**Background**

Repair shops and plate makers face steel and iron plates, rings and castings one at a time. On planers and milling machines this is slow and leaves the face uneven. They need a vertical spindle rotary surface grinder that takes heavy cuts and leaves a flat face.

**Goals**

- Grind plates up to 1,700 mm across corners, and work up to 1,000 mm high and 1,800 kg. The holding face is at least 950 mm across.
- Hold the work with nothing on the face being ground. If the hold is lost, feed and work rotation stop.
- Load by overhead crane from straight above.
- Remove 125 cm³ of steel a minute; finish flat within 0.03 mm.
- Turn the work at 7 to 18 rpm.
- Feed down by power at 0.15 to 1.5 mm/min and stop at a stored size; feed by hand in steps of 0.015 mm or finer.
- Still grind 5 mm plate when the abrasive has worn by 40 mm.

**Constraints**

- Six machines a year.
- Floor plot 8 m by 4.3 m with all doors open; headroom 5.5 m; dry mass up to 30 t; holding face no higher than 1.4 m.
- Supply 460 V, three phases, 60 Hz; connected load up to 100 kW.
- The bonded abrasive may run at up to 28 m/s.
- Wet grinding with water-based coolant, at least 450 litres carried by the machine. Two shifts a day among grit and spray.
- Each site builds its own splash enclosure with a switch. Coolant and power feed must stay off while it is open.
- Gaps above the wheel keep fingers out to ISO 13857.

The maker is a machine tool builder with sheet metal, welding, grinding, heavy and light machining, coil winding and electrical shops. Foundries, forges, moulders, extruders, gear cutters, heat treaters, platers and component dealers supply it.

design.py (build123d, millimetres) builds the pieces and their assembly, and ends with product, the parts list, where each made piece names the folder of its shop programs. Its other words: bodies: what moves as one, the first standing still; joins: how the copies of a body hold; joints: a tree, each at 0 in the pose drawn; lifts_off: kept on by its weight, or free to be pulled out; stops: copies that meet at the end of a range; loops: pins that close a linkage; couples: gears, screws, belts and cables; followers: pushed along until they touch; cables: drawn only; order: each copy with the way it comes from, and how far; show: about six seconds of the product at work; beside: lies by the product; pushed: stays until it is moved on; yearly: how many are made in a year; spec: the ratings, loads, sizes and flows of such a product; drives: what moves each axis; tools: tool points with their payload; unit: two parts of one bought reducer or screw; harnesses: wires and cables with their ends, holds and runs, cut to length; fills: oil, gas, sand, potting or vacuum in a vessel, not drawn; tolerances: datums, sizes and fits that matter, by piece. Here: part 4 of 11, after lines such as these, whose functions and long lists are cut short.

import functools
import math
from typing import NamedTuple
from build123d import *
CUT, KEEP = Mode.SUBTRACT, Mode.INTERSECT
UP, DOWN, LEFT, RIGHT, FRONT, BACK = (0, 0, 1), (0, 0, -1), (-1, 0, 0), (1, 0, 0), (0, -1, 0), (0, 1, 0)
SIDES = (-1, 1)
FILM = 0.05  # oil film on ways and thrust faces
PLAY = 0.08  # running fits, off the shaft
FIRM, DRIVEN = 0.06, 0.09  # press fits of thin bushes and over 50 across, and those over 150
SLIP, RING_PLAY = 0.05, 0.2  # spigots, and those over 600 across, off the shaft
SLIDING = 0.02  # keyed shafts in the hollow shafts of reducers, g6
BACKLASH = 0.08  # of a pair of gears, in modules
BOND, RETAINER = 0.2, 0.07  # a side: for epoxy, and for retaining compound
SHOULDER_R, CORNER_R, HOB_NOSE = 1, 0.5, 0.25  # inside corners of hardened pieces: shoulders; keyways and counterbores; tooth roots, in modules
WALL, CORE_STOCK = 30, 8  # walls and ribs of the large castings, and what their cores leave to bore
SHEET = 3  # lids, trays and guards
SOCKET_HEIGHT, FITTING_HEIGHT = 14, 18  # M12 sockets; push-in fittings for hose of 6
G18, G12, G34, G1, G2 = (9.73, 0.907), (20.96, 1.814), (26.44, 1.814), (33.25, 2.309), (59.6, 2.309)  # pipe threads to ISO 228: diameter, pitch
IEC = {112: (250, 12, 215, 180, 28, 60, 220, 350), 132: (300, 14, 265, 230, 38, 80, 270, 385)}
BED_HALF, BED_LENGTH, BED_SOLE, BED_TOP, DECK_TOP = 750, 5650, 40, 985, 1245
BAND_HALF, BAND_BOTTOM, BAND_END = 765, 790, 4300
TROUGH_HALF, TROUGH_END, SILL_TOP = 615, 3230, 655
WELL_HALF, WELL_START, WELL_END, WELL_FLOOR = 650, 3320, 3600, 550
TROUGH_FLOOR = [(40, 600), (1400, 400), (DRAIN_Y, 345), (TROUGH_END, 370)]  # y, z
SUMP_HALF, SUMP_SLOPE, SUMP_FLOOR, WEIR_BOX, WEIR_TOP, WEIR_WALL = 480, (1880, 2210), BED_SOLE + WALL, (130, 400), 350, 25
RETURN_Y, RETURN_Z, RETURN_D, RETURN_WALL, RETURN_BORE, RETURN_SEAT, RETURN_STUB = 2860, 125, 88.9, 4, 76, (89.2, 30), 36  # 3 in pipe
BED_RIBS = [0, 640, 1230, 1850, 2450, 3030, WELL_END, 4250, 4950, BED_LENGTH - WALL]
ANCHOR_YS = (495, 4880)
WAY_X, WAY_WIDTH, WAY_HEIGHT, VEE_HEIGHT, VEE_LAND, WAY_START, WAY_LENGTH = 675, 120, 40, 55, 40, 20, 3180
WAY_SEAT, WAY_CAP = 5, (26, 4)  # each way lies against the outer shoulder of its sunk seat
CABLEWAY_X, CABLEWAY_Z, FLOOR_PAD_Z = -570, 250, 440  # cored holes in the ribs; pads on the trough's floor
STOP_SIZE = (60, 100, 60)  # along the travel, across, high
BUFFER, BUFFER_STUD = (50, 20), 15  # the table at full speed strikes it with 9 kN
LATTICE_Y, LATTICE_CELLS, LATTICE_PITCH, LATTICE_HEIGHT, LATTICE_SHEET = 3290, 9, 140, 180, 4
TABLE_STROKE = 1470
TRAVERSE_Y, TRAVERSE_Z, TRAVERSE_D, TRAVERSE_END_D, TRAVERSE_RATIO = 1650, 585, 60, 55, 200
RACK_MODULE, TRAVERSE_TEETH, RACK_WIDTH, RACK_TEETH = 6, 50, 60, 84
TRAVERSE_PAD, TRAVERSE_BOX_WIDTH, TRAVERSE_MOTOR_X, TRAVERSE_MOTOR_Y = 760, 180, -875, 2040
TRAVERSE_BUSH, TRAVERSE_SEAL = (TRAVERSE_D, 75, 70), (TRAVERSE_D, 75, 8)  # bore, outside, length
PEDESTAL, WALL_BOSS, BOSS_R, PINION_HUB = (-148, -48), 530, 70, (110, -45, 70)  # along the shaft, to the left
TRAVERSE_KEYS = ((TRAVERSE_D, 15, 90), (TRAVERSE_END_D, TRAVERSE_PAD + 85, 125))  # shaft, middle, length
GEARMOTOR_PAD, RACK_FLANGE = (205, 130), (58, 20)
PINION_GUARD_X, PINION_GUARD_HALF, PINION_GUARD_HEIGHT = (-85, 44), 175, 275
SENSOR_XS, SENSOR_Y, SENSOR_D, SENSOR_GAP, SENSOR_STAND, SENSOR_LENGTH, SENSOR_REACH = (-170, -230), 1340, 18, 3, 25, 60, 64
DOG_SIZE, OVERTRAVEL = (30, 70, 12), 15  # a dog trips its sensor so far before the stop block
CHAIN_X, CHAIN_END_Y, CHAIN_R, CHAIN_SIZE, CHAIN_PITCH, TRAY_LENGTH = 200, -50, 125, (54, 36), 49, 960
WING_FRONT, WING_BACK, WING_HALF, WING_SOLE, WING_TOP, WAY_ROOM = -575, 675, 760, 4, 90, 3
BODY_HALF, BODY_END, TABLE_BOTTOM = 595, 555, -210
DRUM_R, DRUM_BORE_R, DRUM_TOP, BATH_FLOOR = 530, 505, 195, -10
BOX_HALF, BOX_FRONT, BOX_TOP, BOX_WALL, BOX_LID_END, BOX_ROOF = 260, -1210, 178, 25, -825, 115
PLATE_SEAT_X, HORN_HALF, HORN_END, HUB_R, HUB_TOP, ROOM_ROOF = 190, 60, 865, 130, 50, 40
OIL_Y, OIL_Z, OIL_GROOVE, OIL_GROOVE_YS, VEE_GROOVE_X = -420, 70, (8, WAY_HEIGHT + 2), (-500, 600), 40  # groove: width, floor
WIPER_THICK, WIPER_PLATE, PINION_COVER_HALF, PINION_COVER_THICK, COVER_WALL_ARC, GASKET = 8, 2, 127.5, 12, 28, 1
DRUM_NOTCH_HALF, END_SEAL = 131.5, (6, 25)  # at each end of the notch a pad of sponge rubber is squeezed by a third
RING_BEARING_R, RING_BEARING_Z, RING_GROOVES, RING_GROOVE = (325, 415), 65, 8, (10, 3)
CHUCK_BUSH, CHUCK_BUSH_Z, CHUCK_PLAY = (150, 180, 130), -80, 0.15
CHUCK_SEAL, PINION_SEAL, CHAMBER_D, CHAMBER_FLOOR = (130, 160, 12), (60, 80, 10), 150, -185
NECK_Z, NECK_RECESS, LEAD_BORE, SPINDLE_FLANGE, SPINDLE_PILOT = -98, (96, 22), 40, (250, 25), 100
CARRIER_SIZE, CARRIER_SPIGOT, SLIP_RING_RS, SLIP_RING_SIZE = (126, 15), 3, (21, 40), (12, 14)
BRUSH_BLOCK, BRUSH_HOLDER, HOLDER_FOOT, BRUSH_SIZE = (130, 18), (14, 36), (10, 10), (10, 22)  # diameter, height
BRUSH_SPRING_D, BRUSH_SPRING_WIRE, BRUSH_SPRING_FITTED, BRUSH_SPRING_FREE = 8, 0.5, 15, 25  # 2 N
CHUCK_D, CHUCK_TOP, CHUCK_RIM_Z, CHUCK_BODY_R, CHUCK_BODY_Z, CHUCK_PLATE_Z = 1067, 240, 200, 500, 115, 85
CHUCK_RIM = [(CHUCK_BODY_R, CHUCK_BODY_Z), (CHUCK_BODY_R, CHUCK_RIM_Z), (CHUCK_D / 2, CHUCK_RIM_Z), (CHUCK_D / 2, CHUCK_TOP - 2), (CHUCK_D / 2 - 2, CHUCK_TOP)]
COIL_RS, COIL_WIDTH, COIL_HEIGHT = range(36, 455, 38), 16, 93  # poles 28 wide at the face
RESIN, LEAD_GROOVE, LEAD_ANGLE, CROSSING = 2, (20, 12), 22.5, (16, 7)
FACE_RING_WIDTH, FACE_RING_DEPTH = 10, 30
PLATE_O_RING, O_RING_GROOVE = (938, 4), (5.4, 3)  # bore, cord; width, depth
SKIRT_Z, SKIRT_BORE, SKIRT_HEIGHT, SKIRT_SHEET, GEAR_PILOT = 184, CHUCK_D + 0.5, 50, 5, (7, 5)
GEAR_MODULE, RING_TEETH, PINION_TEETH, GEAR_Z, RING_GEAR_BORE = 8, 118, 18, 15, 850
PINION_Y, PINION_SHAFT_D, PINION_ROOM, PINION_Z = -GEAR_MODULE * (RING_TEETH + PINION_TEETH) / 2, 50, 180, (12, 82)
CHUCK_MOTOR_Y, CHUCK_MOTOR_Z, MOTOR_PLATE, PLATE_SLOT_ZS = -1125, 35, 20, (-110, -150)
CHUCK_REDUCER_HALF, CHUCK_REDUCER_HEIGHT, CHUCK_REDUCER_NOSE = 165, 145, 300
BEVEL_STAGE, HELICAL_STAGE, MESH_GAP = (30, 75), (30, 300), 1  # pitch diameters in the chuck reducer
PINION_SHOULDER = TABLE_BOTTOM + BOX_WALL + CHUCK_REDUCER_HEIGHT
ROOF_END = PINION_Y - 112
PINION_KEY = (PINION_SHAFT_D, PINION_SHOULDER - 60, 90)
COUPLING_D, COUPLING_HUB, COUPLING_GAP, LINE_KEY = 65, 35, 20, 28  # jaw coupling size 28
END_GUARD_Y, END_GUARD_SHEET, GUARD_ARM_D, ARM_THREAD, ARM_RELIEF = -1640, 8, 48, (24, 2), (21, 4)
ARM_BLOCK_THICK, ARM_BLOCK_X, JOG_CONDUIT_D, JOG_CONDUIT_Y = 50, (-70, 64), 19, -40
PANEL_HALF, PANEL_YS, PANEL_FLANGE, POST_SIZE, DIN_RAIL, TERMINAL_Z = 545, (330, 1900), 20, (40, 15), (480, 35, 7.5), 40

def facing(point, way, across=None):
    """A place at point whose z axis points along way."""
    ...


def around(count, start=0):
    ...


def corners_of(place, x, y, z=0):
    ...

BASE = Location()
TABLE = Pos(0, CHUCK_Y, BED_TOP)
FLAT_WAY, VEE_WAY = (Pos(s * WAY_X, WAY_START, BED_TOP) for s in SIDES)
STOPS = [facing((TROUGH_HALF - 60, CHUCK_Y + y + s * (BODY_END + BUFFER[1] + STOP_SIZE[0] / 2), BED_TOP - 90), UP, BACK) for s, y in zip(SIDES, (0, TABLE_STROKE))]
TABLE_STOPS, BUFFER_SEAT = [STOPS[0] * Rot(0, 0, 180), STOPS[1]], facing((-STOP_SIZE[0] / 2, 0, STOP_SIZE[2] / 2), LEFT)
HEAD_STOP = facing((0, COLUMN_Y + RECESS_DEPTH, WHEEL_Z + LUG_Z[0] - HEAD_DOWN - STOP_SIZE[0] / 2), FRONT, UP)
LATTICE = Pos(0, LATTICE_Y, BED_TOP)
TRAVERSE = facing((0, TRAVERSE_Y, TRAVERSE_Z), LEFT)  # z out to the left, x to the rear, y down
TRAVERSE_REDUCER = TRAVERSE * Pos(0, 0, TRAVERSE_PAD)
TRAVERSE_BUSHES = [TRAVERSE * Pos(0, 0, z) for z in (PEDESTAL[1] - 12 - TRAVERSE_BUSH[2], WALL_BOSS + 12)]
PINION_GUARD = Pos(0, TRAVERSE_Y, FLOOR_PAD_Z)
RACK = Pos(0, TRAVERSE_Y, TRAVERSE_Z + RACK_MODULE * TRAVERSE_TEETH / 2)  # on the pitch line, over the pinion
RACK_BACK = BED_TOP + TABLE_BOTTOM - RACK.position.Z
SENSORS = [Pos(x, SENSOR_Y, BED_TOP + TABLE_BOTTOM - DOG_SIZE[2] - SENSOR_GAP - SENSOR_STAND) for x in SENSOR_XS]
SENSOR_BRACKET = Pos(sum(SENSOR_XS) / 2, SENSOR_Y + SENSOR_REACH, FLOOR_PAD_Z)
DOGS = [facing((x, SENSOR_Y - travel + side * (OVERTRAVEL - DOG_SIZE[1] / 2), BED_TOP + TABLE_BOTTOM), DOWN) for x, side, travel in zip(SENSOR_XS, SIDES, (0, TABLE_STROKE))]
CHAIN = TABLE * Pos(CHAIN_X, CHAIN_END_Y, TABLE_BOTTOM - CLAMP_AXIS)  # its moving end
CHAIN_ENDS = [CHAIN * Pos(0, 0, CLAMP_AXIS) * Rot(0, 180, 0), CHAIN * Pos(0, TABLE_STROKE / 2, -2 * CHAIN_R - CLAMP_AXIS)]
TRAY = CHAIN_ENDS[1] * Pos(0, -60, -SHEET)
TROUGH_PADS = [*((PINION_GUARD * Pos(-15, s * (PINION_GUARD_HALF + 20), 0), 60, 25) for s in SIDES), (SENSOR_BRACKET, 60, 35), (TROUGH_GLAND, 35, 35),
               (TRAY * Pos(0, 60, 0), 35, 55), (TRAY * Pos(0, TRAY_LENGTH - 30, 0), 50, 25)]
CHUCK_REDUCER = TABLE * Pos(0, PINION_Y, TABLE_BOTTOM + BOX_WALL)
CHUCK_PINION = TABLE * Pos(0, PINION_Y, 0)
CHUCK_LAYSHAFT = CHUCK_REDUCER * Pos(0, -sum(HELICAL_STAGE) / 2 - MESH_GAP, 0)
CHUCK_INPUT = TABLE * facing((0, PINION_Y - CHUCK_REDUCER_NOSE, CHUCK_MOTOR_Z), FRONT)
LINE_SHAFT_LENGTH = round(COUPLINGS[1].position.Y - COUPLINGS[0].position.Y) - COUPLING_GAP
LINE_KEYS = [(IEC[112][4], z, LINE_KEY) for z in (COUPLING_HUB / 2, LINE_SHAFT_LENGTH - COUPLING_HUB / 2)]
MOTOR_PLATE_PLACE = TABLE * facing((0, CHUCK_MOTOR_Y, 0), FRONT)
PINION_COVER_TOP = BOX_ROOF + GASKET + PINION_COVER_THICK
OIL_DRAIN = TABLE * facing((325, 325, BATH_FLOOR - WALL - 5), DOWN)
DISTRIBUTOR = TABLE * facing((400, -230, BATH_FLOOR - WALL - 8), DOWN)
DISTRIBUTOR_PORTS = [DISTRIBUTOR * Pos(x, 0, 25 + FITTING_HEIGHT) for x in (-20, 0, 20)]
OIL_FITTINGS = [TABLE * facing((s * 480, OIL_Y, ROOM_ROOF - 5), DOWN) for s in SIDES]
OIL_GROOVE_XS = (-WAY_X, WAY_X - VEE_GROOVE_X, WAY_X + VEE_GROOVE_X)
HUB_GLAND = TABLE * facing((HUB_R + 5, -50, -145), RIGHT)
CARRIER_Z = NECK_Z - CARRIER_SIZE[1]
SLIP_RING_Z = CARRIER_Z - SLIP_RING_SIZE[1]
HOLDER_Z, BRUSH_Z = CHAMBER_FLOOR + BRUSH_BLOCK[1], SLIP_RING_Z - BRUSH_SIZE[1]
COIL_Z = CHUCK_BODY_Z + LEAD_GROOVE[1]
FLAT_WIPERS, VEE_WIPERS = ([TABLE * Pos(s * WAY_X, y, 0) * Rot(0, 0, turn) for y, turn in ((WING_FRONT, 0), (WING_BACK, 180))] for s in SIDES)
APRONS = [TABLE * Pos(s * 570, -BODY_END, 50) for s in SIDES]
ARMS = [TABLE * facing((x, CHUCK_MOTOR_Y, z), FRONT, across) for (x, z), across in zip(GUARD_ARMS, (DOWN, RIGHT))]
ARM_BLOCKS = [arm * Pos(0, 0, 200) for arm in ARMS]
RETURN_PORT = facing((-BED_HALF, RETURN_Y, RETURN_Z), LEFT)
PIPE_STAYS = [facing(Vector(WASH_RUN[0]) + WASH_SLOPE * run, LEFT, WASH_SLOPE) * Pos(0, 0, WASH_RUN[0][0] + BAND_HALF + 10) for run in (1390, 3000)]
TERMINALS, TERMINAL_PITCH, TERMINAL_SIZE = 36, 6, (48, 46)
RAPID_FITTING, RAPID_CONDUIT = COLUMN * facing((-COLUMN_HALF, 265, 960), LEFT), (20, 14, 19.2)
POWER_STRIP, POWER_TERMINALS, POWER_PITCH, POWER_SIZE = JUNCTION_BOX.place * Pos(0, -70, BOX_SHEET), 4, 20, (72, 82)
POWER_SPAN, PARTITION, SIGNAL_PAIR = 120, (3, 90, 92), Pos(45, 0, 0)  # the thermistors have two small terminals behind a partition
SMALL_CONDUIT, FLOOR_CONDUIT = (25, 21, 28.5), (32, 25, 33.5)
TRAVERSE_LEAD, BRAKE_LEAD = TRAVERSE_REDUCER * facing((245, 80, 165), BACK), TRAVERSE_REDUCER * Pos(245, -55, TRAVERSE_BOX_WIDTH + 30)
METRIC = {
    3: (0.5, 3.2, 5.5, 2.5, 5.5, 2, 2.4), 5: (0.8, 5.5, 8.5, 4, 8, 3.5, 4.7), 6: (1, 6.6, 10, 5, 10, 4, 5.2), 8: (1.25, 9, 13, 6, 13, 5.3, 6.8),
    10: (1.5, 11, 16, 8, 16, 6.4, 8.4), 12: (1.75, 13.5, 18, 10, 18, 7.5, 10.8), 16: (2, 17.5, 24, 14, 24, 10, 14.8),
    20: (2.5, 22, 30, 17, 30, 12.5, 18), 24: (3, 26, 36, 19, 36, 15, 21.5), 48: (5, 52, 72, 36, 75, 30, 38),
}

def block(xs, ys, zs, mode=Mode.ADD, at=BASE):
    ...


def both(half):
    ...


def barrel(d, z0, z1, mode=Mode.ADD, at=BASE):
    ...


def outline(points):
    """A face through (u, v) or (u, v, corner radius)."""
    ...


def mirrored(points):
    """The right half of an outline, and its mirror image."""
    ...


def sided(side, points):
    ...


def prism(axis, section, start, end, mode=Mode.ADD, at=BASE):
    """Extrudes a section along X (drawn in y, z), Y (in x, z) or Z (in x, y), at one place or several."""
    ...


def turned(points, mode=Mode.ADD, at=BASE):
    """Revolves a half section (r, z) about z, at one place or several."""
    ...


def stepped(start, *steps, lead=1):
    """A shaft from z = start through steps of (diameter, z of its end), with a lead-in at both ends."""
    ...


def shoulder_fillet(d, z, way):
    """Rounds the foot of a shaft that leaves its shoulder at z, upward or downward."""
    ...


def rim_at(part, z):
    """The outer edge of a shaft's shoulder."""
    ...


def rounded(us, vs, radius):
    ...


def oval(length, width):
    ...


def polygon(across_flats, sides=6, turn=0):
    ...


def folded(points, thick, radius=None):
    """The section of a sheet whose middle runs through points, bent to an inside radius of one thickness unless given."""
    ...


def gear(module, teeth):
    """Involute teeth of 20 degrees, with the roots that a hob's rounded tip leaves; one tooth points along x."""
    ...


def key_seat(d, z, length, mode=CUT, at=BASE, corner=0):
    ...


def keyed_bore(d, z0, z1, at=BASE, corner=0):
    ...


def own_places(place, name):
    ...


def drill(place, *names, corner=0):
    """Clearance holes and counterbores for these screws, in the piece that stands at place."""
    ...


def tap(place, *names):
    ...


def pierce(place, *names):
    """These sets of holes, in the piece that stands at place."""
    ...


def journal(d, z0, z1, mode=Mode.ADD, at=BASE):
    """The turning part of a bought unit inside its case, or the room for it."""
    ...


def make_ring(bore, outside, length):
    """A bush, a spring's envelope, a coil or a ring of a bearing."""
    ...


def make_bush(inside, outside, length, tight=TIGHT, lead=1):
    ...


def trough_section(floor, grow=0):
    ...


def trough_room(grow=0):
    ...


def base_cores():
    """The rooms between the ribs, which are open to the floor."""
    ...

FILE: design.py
def trough_floor(y):
    (y0, z0), (y1, z1) = next(pair for pair in zip(TROUGH_FLOOR, TROUGH_FLOOR[1:]) if y <= pair[1][0])
    return z0 + (z1 - z0) * (y - y0) / (y1 - y0)


def base_casting():
    with BuildPart(mode=Mode.PRIVATE) as casting:
        prism("Z", mirrored([(BED_HALF, 0, 50), (BED_HALF, BED_LENGTH, 420)]), BED_SOLE, DECK_TOP)
        prism("Z", mirrored([(BAND_HALF, 0, 50), (BAND_HALF, BAND_END), (BED_HALF - 5, BAND_END + 40)]), BAND_BOTTOM, DECK_TOP)
        prism("X", [(-10, BED_TOP), (3440, BED_TOP, 420), (3640, DECK_TOP), (3640, DECK_TOP + 10), (-10, DECK_TOP + 10)], -800, 800, CUT)
        add(base_cores(), mode=CUT)
        add(trough_room(), mode=CUT)
        prism("Y", trough_section(SILL_TOP), -10, 60, CUT)
        for wall, mode in ((WEIR_WALL, Mode.ADD), (0, CUT)):
            x, y = WEIR_BOX[0] + wall, WEIR_BOX[1] / 2 + wall
            prism("Z", [(0, -y), (x, -y, 20 + wall), (x, y, 20 + wall), (0, y)], SUMP_FLOOR, WEIR_TOP, mode, Pos(-SUMP_HALF, RETURN_Y, 0))
        barrel(RETURN_BORE, SUMP_HALF - BED_HALF, 0, CUT, RETURN_PORT)
        block(both(WELL_HALF), (TROUGH_END - 10, WELL_START + 20), (BED_TOP, DECK_TOP), CUT)  # the lattice guard's seat
        # The well for the slide covers drains into the trough
        prism("Z", rounded(both(WELL_HALF), (WELL_START, WELL_END), 15), WELL_FLOOR, DECK_TOP, CUT)
        prism("Y", rounded(both(200), (WELL_FLOOR - 25, WELL_FLOOR + 100), 20), TROUGH_END - 10, WELL_END - 20, CUT)
        # Lifting holes, the notch for a pinch bar, anchor pockets and core holes.
        barrel(105, -WALL - 10, 10, CUT, [facing((s * x, y, 500), way) for s in SIDES for x, y, way in ((503, 0, FRONT), (250, BED_LENGTH, BACK))])
        prism("Y", rounded(both(70), (0, 197), 12), -10, 100, CUT)
        for side in SIDES:
            for y in ANCHOR_YS:
                prism("X", rounded((y - 70, y + 70), (105, 315), 15), side * (BED_HALF - 100), side * (BED_HALF + 10), CUT)
                barrel(33, 0, 110, CUT, Pos(side * (BED_HALF - 50), y, 0))
        barrel(36, -50, 10, CUT, [facing((-BAND_HALF, 925, 894), LEFT)])
        barrel(70, -50, 10, CUT, [facing((BAND_HALF, 4140, 1090), RIGHT)])
        prism("Y", rounded(both(300), (400, 900), 150), BED_RIBS[-3] - 10, BED_RIBS[-2] + WALL + 10, CUT)
        # Cables pass under the trough to the terminal box, and through the deck into the column
        barrel(80, TRAVERSE_Y, BAND_END, CUT, [facing((s * CABLEWAY_X, 0, CABLEWAY_Z), BACK) for s in SIDES])
        barrel(120, -50, 0, CUT, Pos(-250, 4700, DECK_TOP))
        # Bosses of the traverse shaft, and pads in the trough and on the left side.
        prism("Z", [(-110, 205), (-BOSS_R, -BOSS_R, 55), (BOSS_R, -BOSS_R, 55), (110, 205)], *PEDESTAL, at=TRAVERSE)
        prism("Z", rounded(both(50), (75, 165), 25), *PEDESTAL, CUT, TRAVERSE)
        prism("Z", rounded(both(BOSS_R), both(BOSS_R), 55), WALL_BOSS, TROUGH_HALF, at=TRAVERSE)
        prism("X", [(55, 0), (55, -45), (-40, -150), (-70, -150), (-70, 0)], *both(STOP_SIZE[0] / 2 - 4), at=STOPS)
        for pad, x, y in TROUGH_PADS:
            floor = SUMP_FLOOR if pad.position.Y > SUMP_SLOPE[1] else trough_floor(pad.position.Y)
            prism("Z", rounded(both(x), both(y), 12), floor - WALL / 2 - pad.position.Z, 0, at=pad)
        prism("Z", rounded(*map(both, GEARMOTOR_PAD), 20), -25, 0, at=TRAVERSE_REDUCER)
        prism("Z", rounded((-45, 290), (-72, 35), 10), -35, 0, at=PIPE_STAYS[0])
        prism("Z", rounded(both(20), both(72), 10), -35, 0, at=PIPE_STAYS)
    return casting.part


def way_seat(side):
    return sided(side, [(TROUGH_HALF - 5, BED_TOP - WAY_SEAT), (WAY_X + WAY_WIDTH / 2, BED_TOP - WAY_SEAT), (WAY_X + WAY_WIDTH / 2, BED_TOP + 5), (TROUGH_HALF - 5, BED_TOP + 5)])


# Diameter and depth of each step of the traverse shaft's bore, from the gearmotor's pad.
TRAVERSE_BORES = ((TRAVERSE_BUSH[1] + 3, TRAVERSE_PAD - TROUGH_HALF), (TRAVERSE_BUSH[1], TRAVERSE_PAD - PEDESTAL[0] - 12))
BASE_SCREWS = ("Flat way screw", "Vee way screw", "Table stop screw", "Lattice screw", "Gearmotor screw", "Pinion guard screw", "Sensor bracket screw", "Tray screw",
               "Chain anchor screw", "Tray clamp screw", "Saddle screw", "Spacer screw", "Manifold screw", "Stay screw", "Rectifier arm screw", "Box screw", "Terminal strip screw")
BASE_HOLES = ("stud", "drain", "drain port", "sump", "sump port", "grease way", "grease port", "wall conduit", "trough conduit", "main gland", "column gland",
              "oil hose", "auxiliary gland", "control gland", "station gland", "traverse fitting", "pump riser", "wall plug")


def make_base():
    with BuildPart() as part:
        add(base_casting())
        for side in SIDES:
            prism("Y", way_seat(side), 0, TROUGH_END, CUT)
        for d, depth in TRAVERSE_BORES:
            barrel(d, 0, -depth, CUT, TRAVERSE_REDUCER)
        barrel(RETURN_SEAT[0], 0, -RETURN_SEAT[1], CUT, RETURN_PORT)
        pierce(BASE, *BASE_HOLES)
        tap(BASE, *BASE_SCREWS)
    return part.part


def flat_section(lift=0, room=0):
    return mirrored([(WAY_WIDTH / 2 + room, -WAY_SEAT), (WAY_WIDTH / 2 + room, WAY_HEIGHT + lift)])


def vee_section(lift=0, room=0):
    """An inverted vee of 90 degrees; room relieves the land and the sides."""
    apex = VEE_HEIGHT + VEE_LAND / 2 + lift
    return mirrored([(WAY_WIDTH / 2 + room, -WAY_SEAT), *((x, apex - x) for x in (WAY_WIDTH / 2 + room, VEE_LAND / 2 - room))])


def make_flat_way():
    with BuildPart() as part:
        prism("Y", flat_section(), 0, WAY_LENGTH)
        drill(FLAT_WAY, "Flat way screw", corner=CORNER_R)
    return part.part


def make_vee_way():
    with BuildPart() as part:
        prism("Y", vee_section(), 0, WAY_LENGTH)
        drill(VEE_WAY, "Vee way screw", corner=CORNER_R)
    return part.part


def make_stop_block():
    with BuildPart() as part:
        prism("Z", rounded(both(STOP_SIZE[0] / 2), both(STOP_SIZE[1] / 2), 5), 0, STOP_SIZE[2])
        drill(HEAD_STOP, "Head stop screw")
        pierce(TABLE_STOPS[0], "buffer")
    return part.part


def make_buffer():
    with BuildPart() as part:
        stepped(-BUFFER_STUD, (10, 0), BUFFER)
    return part.part


def make_lattice():
    """Crossed bars and a middle rail, cut from one sheet, with a foot folded to the front."""
    half, bar, low, high = LATTICE_CELLS * LATTICE_PITCH / 2, 13, 30, LATTICE_HEIGHT - 6
    middle, reach = (low + high) / 2, LATTICE_PITCH / 2
    cells = [Pos(x, 0, 0) for x in range(int(reach - half), int(half), LATTICE_PITCH)]
    with BuildPart() as part:
        prism("X", folded([(-50, LATTICE_SHEET / 2), (0, LATTICE_SHEET / 2), (0, LATTICE_HEIGHT)], LATTICE_SHEET), -half, half)
        for way, edge in ((-1, low), (1, high)):
            prism("Y", [(bar - reach, edge), (reach - bar, edge), (0, middle + way * bar)], -5, 5, CUT, cells)
            prism("Y", [(bar + 3, middle + way * 3), (2 * reach - bar - 3, middle + way * 3), (reach, edge - way * bar)], -5, 5, CUT, cells[:-1])
        drill(LATTICE, "Lattice screw")
    return part.part


def make_levelling_wedge():
    with BuildPart() as part:
        prism("Z", rounded((-90, 110), both(55), 8), 0, BED_SOLE)
        prism("X", [(-45, 10), (45, 10), (45, 85, 30), (-45, 85, 30)], 55, 105)
        prism("X", Pos(0, 45) * polygon(36), 105, 130)
    return part.part


def make_traverse_gearmotor():
    """A helical-bevel gearmotor with a hollow shaft along z; its brake motor lies along x."""
    motor = facing((TRAVERSE_MOTOR_Y - TRAVERSE_Y, 0, -TRAVERSE_MOTOR_X - TRAVERSE_PAD), RIGHT)
    with BuildPart() as part:
        prism("Z", rounded(both(160), both(122), 25), 0, TRAVERSE_BOX_WIDTH)
        fillet(part.edges().group_by(Axis.Z)[-1], 14)
        prism("Z", rounded(both(198), both(125), 15), 0, 20)
        prism("Z", rounded(both(135), both(100), 15), TRAVERSE_BOX_WIDTH, TRAVERSE_BOX_WIDTH + 6)
        prism("Z", polygon(13), 0, 6, at=corners_of(BASE, 118, 83, TRAVERSE_BOX_WIDTH + 6))
        # The housing's parting flange, the cap over the shaft, and the breather.
        prism("Y", rounded(both(165), (10, TRAVERSE_BOX_WIDTH + 4), 16), 26, 38)
        turned([(0, 0), (22, 0), (22, 16, 6), (0, 16)], at=Pos(0, 0, TRAVERSE_BOX_WIDTH))
        prism("Z", polygon(24), -2, 12, at=facing((-20, -122, 145), FRONT))
        turned([(0, -240), (55, -240), (55, -15), (80, -15), (80, 0), (100, 10), (100, 270), (106, 270), (106, 440, 35), (0, 440)], at=motor)
        prism("Z", rounded((190, 300), (-85, 60), 10), 130, TRAVERSE_BOX_WIDTH + 10)
        for lead, (_, _, outside) in ((TRAVERSE_LEAD, RAPID_CONDUIT), (BRAKE_LEAD, FLOOR_CONDUIT)):
            prism("Z", polygon(outside + 9), -20, 0, at=TRAVERSE_REDUCER.inverse() * lead)
        journal(80, 0, TRAVERSE_BOX_WIDTH - 10, CUT)
        drill(TRAVERSE_REDUCER, "Gearmotor screw")
    return part.part


def pitch_disc(d, z, mode=Mode.ADD, at=BASE):
    """A wheel inside a bought reducer, without its teeth, or the room for it."""
    room = 2 * MESH_GAP * (mode == CUT)
    barrel(d + 2 * room, z - 20 - room, z + 20 + room, mode, at)


def make_hollow_shaft(bore, outside, z0, z1, wheel=None):
    """The keyed output of a bought reducer."""
    with BuildPart() as part:
        journal(outside, z0, z1)
        if wheel:
            pitch_disc(wheel, (z0 + z1) / 2)
        keyed_bore(bore, z0, z1)
        turned([(0, 0), (bore / 2 + 1.5, 0), (0, -bore / 2 - 1.5)], CUT, [facing((0, 0, z0), DOWN), Pos(0, 0, z1)])
    return part.part


def make_traverse_bush():
    with BuildPart() as part:
        add(make_bush(*TRAVERSE_BUSH, FIRM))
        pierce(TRAVERSE_BUSHES[0], "grease way")
    return part.part


def make_traverse_shaft():
    with BuildPart() as part:
        stepped(PEDESTAL[0] + 18, (TRAVERSE_D - PLAY, TRAVERSE_PAD + 1), (TRAVERSE_END_D - SLIDING, TRAVERSE_PAD + 160), lead=2)
        for key in TRAVERSE_KEYS:
            key_seat(*key)
    return part.part


def make_traverse_pinion():
    with BuildPart() as part:
        prism("Z", gear(RACK_MODULE, TRAVERSE_TEETH), *both(RACK_WIDTH / 2))
        barrel(*PINION_HUB)
        for side in SIDES:
            shoulder_fillet(PINION_HUB[0], side * RACK_WIDTH / 2, side)
        keyed_bore(TRAVERSE_D, *PINION_HUB[1:], corner=CORNER_R)
        tap(TRAVERSE, "Traverse set screw")
    return part.part


def make_rack():
    pitch, slope = math.pi * RACK_MODULE, math.tan(math.radians(20))
    half, root, beyond = (pitch + BACKLASH * RACK_MODULE) / 4, 1.25 * RACK_MODULE, -RACK_MODULE - 1
    gap = mirrored([(half - beyond * slope, beyond), (half - root * slope, root, HOB_NOSE * RACK_MODULE)])
    gaps = [(k + 0.5) * pitch for k in range(3 - RACK_TEETH, 4)]
    x, under = RACK_WIDTH / 2, RACK_BACK - RACK_FLANGE[1]
    with BuildPart() as part:
        prism("Y", mirrored([(x, -RACK_MODULE), (x, under, SHOULDER_R), (RACK_FLANGE[0], under), (RACK_FLANGE[0], RACK_BACK)]), gaps[0], gaps[-1])
        prism("X", gap, *both(x), CUT, [Pos(0, y, 0) for y in gaps])
        drill(RACK, "Rack screw")
        pierce(RACK, "rack dowel")
    return part.part


def make_pinion_guard():
    """Drops over the shaft, and keeps hands and swarf from the pinion."""
    (left, right), half, middle = PINION_GUARD_X, PINION_GUARD_HALF, SHEET / 2
    with BuildPart() as part:
        prism("Z", folded([(right, -half), (left, -half), (left, half), (right, half)], SHEET), 4 * SHEET, PINION_GUARD_HEIGHT)
        for side in SIDES:
            prism("X", folded(sided(side, [(half, 20), (half, middle), (half + 40, middle)]), SHEET), left + 15, right)
        prism("X", Rot(0, 0, 90) * oval(2 * (TRAVERSE_Z - FLOOR_PAD_Z) + TRAVERSE_D + 10, TRAVERSE_D + 10), left - SHEET, left + SHEET, CUT)
        drill(PINION_GUARD, "Pinion guard screw")
    return part.part


def make_sensor_bracket():
    top, middle, web = SENSORS[0].position.Z - FLOOR_PAD_Z, SHEET / 2, -SENSOR_REACH / 2
    with BuildPart() as part:
        prism("X", folded([(25, middle), (web, middle), (web, top - middle), (-SENSOR_REACH - 25, top - middle)], SHEET), -55, 55)
        barrel(SENSOR_D + 0.5, -SHEET, 0, CUT, [SENSOR_BRACKET.inverse() * sensor for sensor in SENSORS])  # sensor M18 x 1
        drill(SENSOR_BRACKET, "Sensor bracket screw")
    return part.part


def make_sensor(d=SENSOR_D, length=SENSOR_LENGTH, stand=SENSOR_STAND):
    """With one nut, which stands on z = 0."""
    with BuildPart() as part:
        stepped(stand - length, (10, stand - length + 8), (d, stand), lead=0.5)
        prism("Z", polygon(d + 6), 0, 4)
    return part.part


def make_dog():
    with BuildPart() as part:
        block(both(DOG_SIZE[0] / 2), both(DOG_SIZE[1] / 2), (0, DOG_SIZE[2]))
        drill(DOGS[0], "Dog screw")
    return part.part


def make_tray():
    x, middle = CHAIN_SIZE[0] / 2 + 20, SHEET / 2
    with BuildPart() as part:
        prism("Y", folded([(-x, 30), (-x, middle), (x, middle), (x, 30)], SHEET), 0, TRAY_LENGTH)
        drill(TRAY, "Tray screw", "Chain anchor screw", "Tray clamp screw")
    return part.part


def make_energy_chain():
    (width, height), half_stroke = CHAIN_SIZE, TABLE_STROKE / 2
    bend = Pos(0, half_stroke + CHAIN_PITCH, -CHAIN_R)
    links = [Pos(0, (k + 0.5) * CHAIN_PITCH, 0) for k in range(round(bend.position.Y / CHAIN_PITCH))]
    links += [bend * Rot(-(k + 0.5) * 180 / 8, 0, 0) * Pos(0, 0, CHAIN_R - 3) for k in range(8)]
    links += [bend * Rot(180, 0, 0) * Pos(0, CHAIN_PITCH / 2, CHAIN_R)]
    with BuildPart() as part:
        for side in SIDES:
            prism("X", rounded(both(CHAIN_PITCH / 2 + 4), both(height / 2), 12), side * (width / 2 - 7), side * width / 2, at=links)
            prism("X", rounded(both(10), (side * (height / 2 - 4), side * height / 2), 1), *both(width / 2 - 7), at=links[1:-1])
        for end in (links[0], links[-1]):
            block(both(width / 2 - 7), both(15), (height / 2 - 4, height / 2), at=end)
        drill(CHAIN, "Chain end screw")
        prism("Z", Pos(0, -15) * Rot(0, 0, 90) * oval(30 + METRIC[6][1], METRIC[6][1]), -4, 0, CUT, own_places(CHAIN, "Chain anchor screw"))
    return part.part


def rail_section():
    """EN 60715, 35 x 7.5."""
    half, height = DIN_RAIL[1] / 2, DIN_RAIL[2]
    return mirrored([(half - 4, 0), (half - 4, height - 1), (half, height - 1), (half, height), (half - 5, height), (half - 5, 1)])


def terminal_rail(span):
    prism("X", rail_section(), *both(span / 2 + 24))
    barrel(METRIC[5][1], 0, 1, CUT, [Pos(x, 0, 0) for x in both(span / 2 + 12)])


def terminal_row(count, pitch, size, at=BASE):
    length, height = size
    prism("X", mirrored([(length / 2, 7), (length / 2, height - 12), (length / 2 - 7, height)]), *both(count * pitch / 2), at=at)
    barrel(pitch / 2 + 1, height - 6, height, CUT, [at * screw for screw in GridLocations(pitch, length / 2, count, 2)])


def make_terminal_strip(count, pitch, size):
    """Feed-through terminals on a rail 35 x 7.5; the wires go in at both sides."""
    with BuildPart() as part:
        terminal_rail(count * pitch)
        terminal_row(count, pitch, size)
    return part.part


def make_power_terminals():
    """Three phases and earth of the wheel motor, a partition, and the pair for its thermistors."""
    width, (thick, length, height) = POWER_TERMINALS * POWER_PITCH, PARTITION
    with BuildPart() as part:
        terminal_rail(POWER_SPAN)
        terminal_row(POWER_TERMINALS, POWER_PITCH, POWER_SIZE, Pos((width - POWER_SPAN) / 2, 0, 0))
        prism("X", rounded(both(length / 2), (7, height), 5), 0, thick, at=Pos(width - POWER_SPAN / 2, 0, 0))
        terminal_row(2, TERMINAL_PITCH, TERMINAL_SIZE, SIGNAL_PAIR)
    return part.part


# Table and chuck.

def table_cores():
    """The rooms under the table, between its ribs."""
    x, y = BODY_HALF - 60, BODY_END - WALL
    with BuildPart(mode=Mode.PRIVATE) as cores:
        for side in SIDES:
            for end in SIDES:
                prism("Z", rounded((side * HORN_HALF, side * x), (end * WALL / 2, end * y), 20), TABLE_BOTTOM, BATH_FLOOR - WALL)
                prism("Z", [(side * x, end * 245, 20), (side * x, end * y, 20), (side * 255, end * y, 20)], BATH_FLOOR - WALL, ROOM_ROOF)
        barrel(2 * HUB_R, TABLE_BOTTOM, 0, CUT)
        block(both(BOX_HALF), (-BODY_END, PINION_Y + CHUCK_REDUCER_HALF + 35), (TABLE_BOTTOM, 0), CUT)
        # Pads for the energy chain, the rear dog, the gland and the oil fittings.
        for pad, xs, ys in ((CHAIN_ENDS[0], (-40, 150), (-50, 60)), (DOGS[0], both(25), both(45)), (DISTRIBUTOR, both(52), both(20))):
            prism("Z", rounded(xs, ys, 12), -25, 0, CUT, TABLE.inverse() * pad)
        barrel(44, -40, 0, CUT, [TABLE.inverse() * boss for boss in (HUB_GLAND, OIL_DRAIN, *OIL_FITTINGS)])
    return cores.part


def table_casting():
    inside, floor, box_end = BOX_HALF - BOX_WALL, TABLE_BOTTOM + BOX_WALL, PINION_Y + CHUCK_REDUCER_HALF + 10
    with BuildPart(mode=Mode.PRIVATE) as casting:
        prism("Y", mirrored([(BODY_HALF - 30, TABLE_BOTTOM, 20), (BODY_HALF, -105), (BODY_HALF, WING_TOP)]), *both(BODY_END))
        # The wings that ride on the ways and cover them.
        for side in SIDES:
            wing = [(BODY_HALF - 10, WING_SOLE), (WING_HALF, WING_SOLE), (WING_HALF, WING_TOP, 10), (WAY_X - 5, WING_TOP), (WAY_X - 10, WING_TOP + 38, 10), (BODY_HALF - 10, WING_TOP + 38, 10)]
            prism("Y", sided(side, wing), WING_FRONT, WING_BACK)
            prism("X", rounded((-55, 135), (-20, 48), 8), side * (WING_HALF - 24), side * WING_HALF, CUT)
            prism("X", Pos(280, WING_TOP + 18) * oval(140, 18), side * (WAY_X - 22), side * WAY_X, CUT)
        prism("X", [(BODY_END - 10, TABLE_BOTTOM), (HORN_END, TABLE_BOTTOM), (HORN_END, TABLE_BOTTOM + 45), (BODY_END - 10, -60)], *both(HORN_HALF))
        barrel(2 * DRUM_R, 0, DRUM_TOP)
        prism("X", [(BOX_FRONT, TABLE_BOTTOM), (-440, TABLE_BOTTOM), (-440, BOX_ROOF), (ROOF_END, BOX_ROOF), (BOX_LID_END, BOX_TOP), (BOX_FRONT, BOX_TOP)], *both(BOX_HALF))
        add(table_cores(), mode=CUT)
        # The oil bath, with four passages under the ring bearing's seat, and the cored hub
        inner, outer = RING_BEARING_R[0] - 15, RING_BEARING_R[1]
        turned([(0, CHAMBER_FLOOR + 6), (CHAMBER_D / 2 - 8, CHAMBER_FLOOR + 6), (CHAMBER_D / 2 - 8, HUB_TOP), (HUB_R, HUB_TOP), (HUB_R, BATH_FLOOR, 10), (inner + 35, BATH_FLOOR, 10),
                (inner + 35, 25, 10), (inner, 45), (inner, RING_BEARING_Z + 10), (outer, RING_BEARING_Z + 10), (outer, 40), (outer - 25, 25, 10), (outer - 25, BATH_FLOOR, 10),
                (DRUM_BORE_R, BATH_FLOOR, 10), (DRUM_BORE_R, DRUM_TOP), (0, DRUM_TOP)], CUT)
        prism("X", rounded(both(40), (BATH_FLOOR, 24), 10), inner, outer, CUT, around(4, 45))
        barrel(PINION_ROOM, BATH_FLOOR, DRUM_TOP, CUT, Pos(0, PINION_Y, 0))
        # The drive box, open at its front and under its lid.
        prism("X", [(BOX_FRONT, floor), (box_end, floor), (box_end, -35), (ROOF_END, -35), (ROOF_END, BOX_ROOF - 20), (BOX_LID_END - 15, BOX_TOP - 18),
                    (BOX_LID_END - 15, BOX_TOP), (BOX_FRONT, BOX_TOP)], *both(inside), CUT)
        for side in SIDES:
            block((side * PLATE_SEAT_X, side * inside), (CHUCK_MOTOR_Y + MOTOR_PLATE, CHUCK_MOTOR_Y + MOTOR_PLATE + 35), (floor, 115))
        # Cored ways for the cables and the oil hose
        barrel(50, 0, BOX_WALL, CUT, facing((CHAIN_X, box_end, floor + 35), BACK))
        barrel(50, *both(HORN_HALF), CUT, facing((0, -260, -110), RIGHT))
        barrel(60, 350, 500, CUT, TABLE.inverse() * HUB_GLAND)
    return casting.part


def oil_grooves():
    """Outline and floor: one along each sliding face, and four across the flat one."""
    start, end = OIL_GROOVE_YS
    along = [Pos(x, (start + end) / 2) * Rot(0, 0, 90) * oval(end - start, OIL_GROOVE[0]) for x in OIL_GROOVE_XS]
    across = [Pos(-WAY_X, y) * oval(WAY_WIDTH - 24, OIL_GROOVE[0]) for y in range(start + 40, end, 340)]
    return [(groove, OIL_GROOVE[1]) for groove in along + across]


# Diameter and floor of each step of the bores for the chuck's spindle and for the pinion's shaft.
HUB_BORES = ((CHAMBER_D, CHAMBER_FLOOR), (CHUCK_SEAL[1], CHUCK_BUSH_Z - CHUCK_SEAL[2] - 2), (CHUCK_BUSH[1], CHUCK_BUSH_Z))
PINION_BORES = ((PINION_SEAL[0] + 4, -40), (PINION_SEAL[1], BATH_FLOOR - PINION_SEAL[2]))
TABLE_SCREWS = ("Rack screw", "Pinion cover screw", "Motor plate screw", "Drive lid screw", "Wiper screw", "Apron screw", "Dog screw", "Chain end screw",
                "Table clamp screw", "Distributor screw", "Ring bearing screw", "Brush block screw")
TABLE_HOLES = ("table eye", "wing thread", "oil gallery", "oil plug", "oil riser", "oil port", "oil outlet", "oil drain", "hub cable", "hub gland", "chamber drain")


def make_table():
    with BuildPart() as part:
        add(table_casting())
        for side, section in zip(SIDES, (flat_section, vee_section)):
            prism("Y", section(FILM, WAY_ROOM), WING_FRONT, WING_BACK, CUT, Pos(side * WAY_X, 0, 0))
        for groove, floor in oil_grooves():
            prism("Z", groove, 0, floor, CUT)
        add(Pos(0, 0, RING_BEARING_Z) * make_ring(2 * RING_BEARING_R[0] - RING_PLAY, 2 * RING_BEARING_R[1] + 20, 20), mode=CUT)
        block(both(DRUM_NOTCH_HALF), (PINION_Y, PINION_Y + PINION_ROOM / 2), (BOX_ROOF, DRUM_TOP), CUT)
        for y, steps in ((0, HUB_BORES), (PINION_Y, PINION_BORES)):
            for d, floor in steps:
                barrel(d, floor, HUB_TOP, CUT, Pos(0, y, 0))
        pierce(TABLE, *TABLE_HOLES, "rack dowel", "reducer dowel")
        tap(TABLE, *TABLE_SCREWS)
        drill(TABLE, "Chuck reducer screw")
    return part.part


def make_wiper(section, thick=WIPER_THICK, gap=FILM):
    """The wiper, or with a wider gap the plate that clamps it."""
    with BuildPart() as part:
        prism("Y", rounded(both(76), (6, 78), 4), -thick, 0)
        prism("Y", section(gap, gap), -thick, 0, CUT)
        drill(FLAT_WIPERS[0], "Wiper screw")
    return part.part


def make_left_apron():
    """Keeps the chuck's spray off the way in front of the table."""
    with BuildPart() as part:
        prism("Z", folded([(80, -SHEET / 2), (0, -SHEET / 2), (0, -370)], SHEET), 0, 104)
        prism("X", [(5, 52), (-20, 52), (-370, 104), (5, 104)], -5, 85, CUT)
        drill(APRONS[0], "Apron screw")
    return part.part


def make_right_apron():
    with BuildPart() as part:
        mirror(make_left_apron(), Plane.YZ)
    return part.part


def make_ring_bearing():
    (inner, outer), (width, depth) = RING_BEARING_R, RING_GROOVE
    thick = CHUCK_PLATE_Z - RING_BEARING_Z - FILM
    with BuildPart() as part:
        add(make_ring(2 * inner, 2 * outer, thick))
        for turn in around(RING_GROOVES):
            block((inner - 5, outer + 5), both(width / 2), (thick - depth, thick), CUT, turn)
        drill(TABLE * Pos(0, 0, RING_BEARING_Z), "Ring bearing screw")
    return part.part


def lead_groove():
    return Rot(0, 0, LEAD_ANGLE) * Pos(COIL_RS[-1] / 2, 0) * oval(COIL_RS[-1] + LEAD_GROOVE[0], LEAD_GROOVE[0])


def crossing(width):
    """The way of the winding's wire from each coil to the next."""
    return Rot(0, 0, LEAD_ANGLE) * Pos((COIL_RS[0] + COIL_RS[-1]) / 2, 0) * oval(COIL_RS[-1] - COIL_RS[0], width)


def make_chuck_body():
    """One piece of steel: pockets for the coils below, grooves for the brass above, unbroken metal between."""
    with BuildPart() as part:
        turned([(0, CHUCK_BODY_Z), *CHUCK_RIM, (0, CHUCK_TOP)])
        for r in COIL_RS:
            add(Pos(0, 0, CHUCK_BODY_Z) * make_ring(2 * r - COIL_WIDTH, 2 * r + COIL_WIDTH, COIL_HEIGHT), mode=CUT)
            add(Pos(0, 0, CHUCK_TOP - FACE_RING_DEPTH) * make_ring(2 * r - FACE_RING_WIDTH, 2 * r + FACE_RING_WIDTH, FACE_RING_DEPTH), mode=CUT)
        prism("Z", lead_groove(), CHUCK_BODY_Z, COIL_Z, CUT)
        prism("Z", crossing(CROSSING[0]), COIL_Z, COIL_Z + CROSSING[1], CUT)
        tap(TABLE, "Chuck plate screw", "Chuck rim screw", "Skirt screw", "Chuck earth screw")
        pierce(TABLE, "chuck eye")
    return part.part


def make_chuck_winding():
    """Twelve coils of one unbroken wire, wound in turn left and right."""
    width = COIL_WIDTH - 2 * RESIN
    with BuildPart() as part:
        add([make_ring(2 * r - width, 2 * r + width, COIL_HEIGHT - LEAD_GROOVE[1] - RESIN) for r in COIL_RS])
        prism("Z", crossing(CROSSING[1] - 2 * RESIN), RESIN, CROSSING[1] - RESIN)
    return part.part


def make_chuck_potting():
    """Poured round the winding with the chuck face down."""
    with BuildPart() as part:
        add([make_ring(2 * r - COIL_WIDTH, 2 * r + COIL_WIDTH, COIL_HEIGHT - LEAD_GROOVE[1]) for r in COIL_RS])
        prism("Z", crossing(CROSSING[0]), 0, CROSSING[1])
        add(make_chuck_winding(), mode=CUT)
    return part.part


def face_ring_size(r):
    return 2 * r - FACE_RING_WIDTH + 2 * BOND, 2 * r + FACE_RING_WIDTH - 2 * BOND


def make_face_ring(r):
    """Parts two poles. It is bedded in epoxy, which keeps the coolant out of its groove."""
    return make_ring(*face_ring_size(r), FACE_RING_DEPTH)


def make_chuck_skirt():
    """Sheds the water past the drum's rim."""
    with BuildPart() as part:
        add(make_ring(SKIRT_BORE, SKIRT_BORE + 2 * SKIRT_SHEET, SKIRT_HEIGHT))
        drill(TABLE * Pos(0, 0, SKIRT_Z), "Skirt screw")
    return part.part

def make_chuck_plate():
    cord, (width, depth) = sum(PLATE_O_RING), O_RING_GROOVE
    with BuildPart() as part:
        add(Pos(0, 0, CHUCK_PLATE_Z) * make_ring(SPINDLE_PILOT, 2 * CHUCK_BODY_R, CHUCK_BODY_Z - CHUCK_PLATE_Z))
        chamfer(part.edges().group_by(Axis.Z)[0].sort_by(SortBy.RADIUS)[0], 1.5 * SHOULDER_R)
        add(Pos(0, 0, CHUCK_PLATE_Z - GEAR_PILOT[1]) * make_ring(RING_GEAR_BORE - 2 * GEAR_PILOT[0], RING_GEAR_BORE - RING_PLAY, GEAR_PILOT[1]))
        add(Pos(0, 0, CHUCK_BODY_Z - depth) * make_ring(cord - width, cord + width, depth), mode=CUT)
        drill(TABLE, "Chuck plate screw", "Chuck rim screw")
        tap(TABLE, "Ring gear screw", "Chuck spindle screw")
    return part.part


def make_chuck_spindle():
    """The coils' leads come down its bore; the seal runs on its neck."""
    flange, thick = SPINDLE_FLANGE
    with BuildPart() as part:
        stepped(NECK_Z, (CHUCK_SEAL[0], CHUCK_BUSH_Z), (CHUCK_BUSH[0] - CHUCK_PLAY, CHUCK_PLATE_Z - thick), (flange, CHUCK_PLATE_Z), (SPINDLE_PILOT - SLIP, CHUCK_PLATE_Z + 20), lead=2)
        chamfer(rim_at(part, CHUCK_BUSH_Z), 2)
        shoulder_fillet(CHUCK_SEAL[0], CHUCK_BUSH_Z, -1)
        shoulder_fillet(CHUCK_BUSH[0] - CHUCK_PLAY, CHUCK_PLATE_Z - thick, -1)
        shoulder_fillet(SPINDLE_PILOT - SLIP, CHUCK_PLATE_Z, 1)
        barrel(LEAD_BORE, NECK_Z, CHUCK_BODY_Z, CUT)
        turned([(0, NECK_Z), (NECK_RECESS[0] / 2, NECK_Z), (NECK_RECESS[0] / 2, NECK_Z + NECK_RECESS[1], SHOULDER_R), (0, NECK_Z + NECK_RECESS[1])], CUT)
        drill(TABLE, "Chuck spindle screw", corner=CORNER_R)
        tap(TABLE, "Carrier screw")
    return part.part


def make_slip_ring_carrier():
    with BuildPart() as part:
        stepped(CARRIER_Z, (CARRIER_SIZE[0], NECK_Z), (NECK_RECESS[0] - 2 * SLIP, NECK_Z + CARRIER_SPIGOT), lead=0.5)
        drill(TABLE, "Carrier screw", "Slip ring screw", "Earth contact screw")
    return part.part


def make_slip_ring(r):
    """Its brush runs on the lower face; one of its screws is the terminal."""
    width, height = SLIP_RING_SIZE
    with BuildPart() as part:
        add(make_bush(2 * r - width, 2 * r + width, height, 0, 0.5))
        tap(TABLE * Pos(0, 0, SLIP_RING_Z), "Slip ring screw")
    return part.part


def make_earth_contact():
    """Stands amid the slip rings; the third brush earths the chuck through it."""
    with BuildPart() as part:
        stepped(0, SLIP_RING_SIZE, lead=0.5)
        tap(TABLE * Pos(0, 0, SLIP_RING_Z), "Earth contact screw")
    return part.part


def make_brush_block():
    with BuildPart() as part:
        stepped(CHAMBER_FLOOR, (BRUSH_BLOCK[0], HOLDER_Z))
        drill(TABLE, "Brush block screw")
        pierce(TABLE, "brush holder")
    return part.part


def make_brush_holder():
    with BuildPart() as part:
        stepped(-HOLDER_FOOT[1], (HOLDER_FOOT[0] + FIRM, 0), BRUSH_HOLDER, lead=0.5)
        barrel(BRUSH_SIZE[0], BRUSH_Z - BRUSH_SPRING_FITTED - HOLDER_Z, BRUSH_HOLDER[1], CUT)
    return part.part


def make_distributor():
    """The inlet is in the middle, between the two metering outlets."""
    with BuildPart() as part:
        prism("Z", rounded(both(46), both(12), 3), 0, 25)
        barrel(12, -FITTING_HEIGHT, 0, at=[DISTRIBUTOR.inverse() * port for port in DISTRIBUTOR_PORTS])
        drill(DISTRIBUTOR, "Distributor screw")
    return part.part


def make_dipstick():
    """Filler plug and breather in one; the oil stands 10 over the ring bearing."""
    with BuildPart() as part:
        stepped(CHUCK_PLATE_Z + 3 - PINION_COVER_TOP, (5, -10), (G12[0], 0), (30, 4), (20, 10), (32, 24))
    return part.part


def make_ring_gear():
    with BuildPart() as part:
        prism("Z", gear(GEAR_MODULE, RING_TEETH), GEAR_Z, CHUCK_PLATE_Z)
        barrel(RING_GEAR_BORE, GEAR_Z, CHUCK_PLATE_Z, CUT)
        drill(TABLE, "Ring gear screw", corner=CORNER_R)
    return part.part


def make_chuck_pinion():
    """Cut on its shaft, which stands in the reducer's hollow output."""
    with BuildPart() as part:
        stepped(PINION_SHOULDER - 125, (PINION_SHAFT_D - SLIDING, PINION_SHOULDER), (PINION_SEAL[0], PINION_Z[1]))
        chamfer(rim_at(part, PINION_SHOULDER), 1.5)
        prism("Z", gear(GEAR_MODULE, PINION_TEETH), *PINION_Z)
        shoulder_fillet(PINION_SHAFT_D - SLIDING, PINION_SHOULDER, -1)
        shoulder_fillet(PINION_SEAL[0], PINION_Z[0], -1)
        key_seat(*PINION_KEY, corner=CORNER_R)
    return part.part


def pinion_cover_plan():
    with BuildSketch(mode=Mode.PRIVATE) as plan:
        add(outline(mirrored([(PINION_COVER_HALF, -108, 10), (PINION_COVER_HALF, PINION_ROOM / 2)])))
        with Locations((0, -PINION_Y)):
            Circle(DRUM_BORE_R, mode=CUT)
    return plan.face()


def make_pinion_cover():
    with BuildPart() as part:
        prism("Z", pinion_cover_plan(), BOX_ROOF + GASKET, PINION_COVER_TOP)
        drill(CHUCK_PINION, "Pinion cover screw")
        pierce(CHUCK_PINION, "dipstick")
    return part.part


def make_cover_wall():
    """Makes up the drum's wall over the pinion."""
    with BuildPart() as part:
        with BuildSketch(Plane.XZ):
            with Locations((DRUM_R - SKIRT_SHEET, 0)):
                Rectangle(SKIRT_SHEET, DRUM_TOP - PINION_COVER_TOP, align=Align.MIN)
        revolve(axis=Axis.Z, revolution_arc=COVER_WALL_ARC)
    return part.part


def make_cover_gasket():
    with BuildPart() as part:
        prism("Z", pinion_cover_plan(), BOX_ROOF, BOX_ROOF + GASKET)
        barrel(PINION_ROOM, BOX_ROOF, BOX_ROOF + GASKET, CUT)
        drill(CHUCK_PINION, "Pinion cover screw")
    return part.part


def make_end_seal():
    """Keeps the coolant out of the oil bath, between the drum and the ends of the cover and its wall."""
    with BuildPart() as part:
        block(both(END_SEAL[0] / 2), (-END_SEAL[1], 0), (BOX_ROOF, DRUM_TOP))
    return part.part


def layshaft(mode=Mode.ADD, at=BASE):
    top = CHUCK_INPUT.position.Z - CHUCK_REDUCER.position.Z - BEVEL_STAGE[0] / 2 - MESH_GAP
    journal(26, 50, top - 30, mode, at)  # its collar lies above the output's wheel
    pitch_disc(HELICAL_STAGE[0], CHUCK_REDUCER_HEIGHT / 2 + 5, mode, at)
    pitch_disc(BEVEL_STAGE[1], top - 20, mode, at)


def make_chuck_reducer_layshaft():
    with BuildPart() as part:
        layshaft()
    return part.part


def make_chuck_reducer():
    half, height = CHUCK_REDUCER_HALF, CHUCK_REDUCER_HEIGHT
    with BuildPart() as part:
        prism("X", [(-CHUCK_REDUCER_NOSE, 0), (half, 0), (half, height, 15), (-122, height), (-122, 270, 15), (-CHUCK_REDUCER_NOSE, 270, 15)], *both(half))
        journal(75, 9, height + 1, CUT)
        pitch_disc(HELICAL_STAGE[1], height / 2 + 5, CUT)
        layshaft(CUT, CHUCK_REDUCER.inverse() * CHUCK_LAYSHAFT)
        journal(BEVEL_STAGE[0], -101, 1, CUT, CHUCK_REDUCER.inverse() * CHUCK_INPUT)
        tap(CHUCK_REDUCER, "Chuck reducer screw")
        pierce(CHUCK_REDUCER, "reducer dowel")
    return part.part


def make_chuck_reducer_input():
    d, reach = IEC[112][4:6]
    with BuildPart() as part:
        journal(BEVEL_STAGE[0], -100, 0)
        stepped(-2, (d, reach))
        key_seat(d, reach / 2 + 2, reach - 16, Mode.ADD)
    return part.part


def make_line_shaft():
    with BuildPart() as part:
        stepped(0, (IEC[112][4], LINE_SHAFT_LENGTH))
        for key in LINE_KEYS:
            key_seat(*key)
    return part.part


def make_coupling(bore, place, set_screws):
    """Two hubs and the spider between their claws, as one piece"""
    end = COUPLING_GAP / 2 + COUPLING_HUB
    with BuildPart() as part:
        stepped(-end, (COUPLING_D, end))
        keyed_bore(bore, -end, end)
        for turn in around(8, 22.5):
            block((COUPLING_D / 2 - 2, COUPLING_D), both(5), both(COUPLING_GAP / 2), CUT, turn)
        tap(place, set_screws)
    return part.part


def motor_plate_blank(opening):
    with BuildPart(mode=Mode.PRIVATE) as blank:
        prism("Z", rounded(both(BOX_HALF - BOX_WALL - 3), (TABLE_BOTTOM + BOX_WALL + 3, BOX_TOP - 2), 8), -MOTOR_PLATE, 0)
        barrel(opening, -MOTOR_PLATE, 0, CUT, Pos(0, CHUCK_MOTOR_Z, 0))
        prism("Z", oval(330, 20), -MOTOR_PLATE, 0, CUT, [Pos(0, z, 0) for z in PLATE_SLOT_ZS])
    return blank.part


def make_motor_plate():
    with BuildPart() as part:
        add(motor_plate_blank(IEC[112][3] + 2 * SLIP))  # IEC 112 B5
        pierce(MOTOR_PLATE_PLACE, "guard arm")
        drill(MOTOR_PLATE_PLACE, "Motor plate screw")
        tap(MOTOR_PLATE_PLACE, "Chuck motor screw")
    return part.part


def make_drive_lid():
    half, top = BOX_HALF + 22, BOX_TOP + SHEET / 2
    with BuildPart() as part:
        prism("Y", folded([(-half, top - 20), (-half, top), (half, top), (half, top - 20)], SHEET), BOX_FRONT, BOX_LID_END)
        drill(TABLE, "Drive lid screw")
    return part.part


def make_guard_arm():
    with BuildPart() as part:
        stepped(1 - MOTOR_PLATE, (ARM_THREAD[0], -ARM_RELIEF[1]), (ARM_RELIEF[0], 0), (GUARD_ARM_D, CHUCK_MOTOR_Y - END_GUARD_Y), lead=1.5)
        tap(ARMS[0], "End guard screw")
    return part.part


def make_arm_block():
    """Carries the conduit to the jog station."""
    with BuildPart() as part:
        prism("Z", rounded(ARM_BLOCK_X, (JOG_CONDUIT_Y - 16, 32), 6), *both(ARM_BLOCK_THICK / 2))
        barrel(GUARD_ARM_D + 2 * SLIP, *both(ARM_BLOCK_THICK / 2), CUT)
        pierce(ARM_BLOCKS[0], "jog conduit")
        tap(ARM_BLOCKS[0], "Arm block set screw")
    return part.part
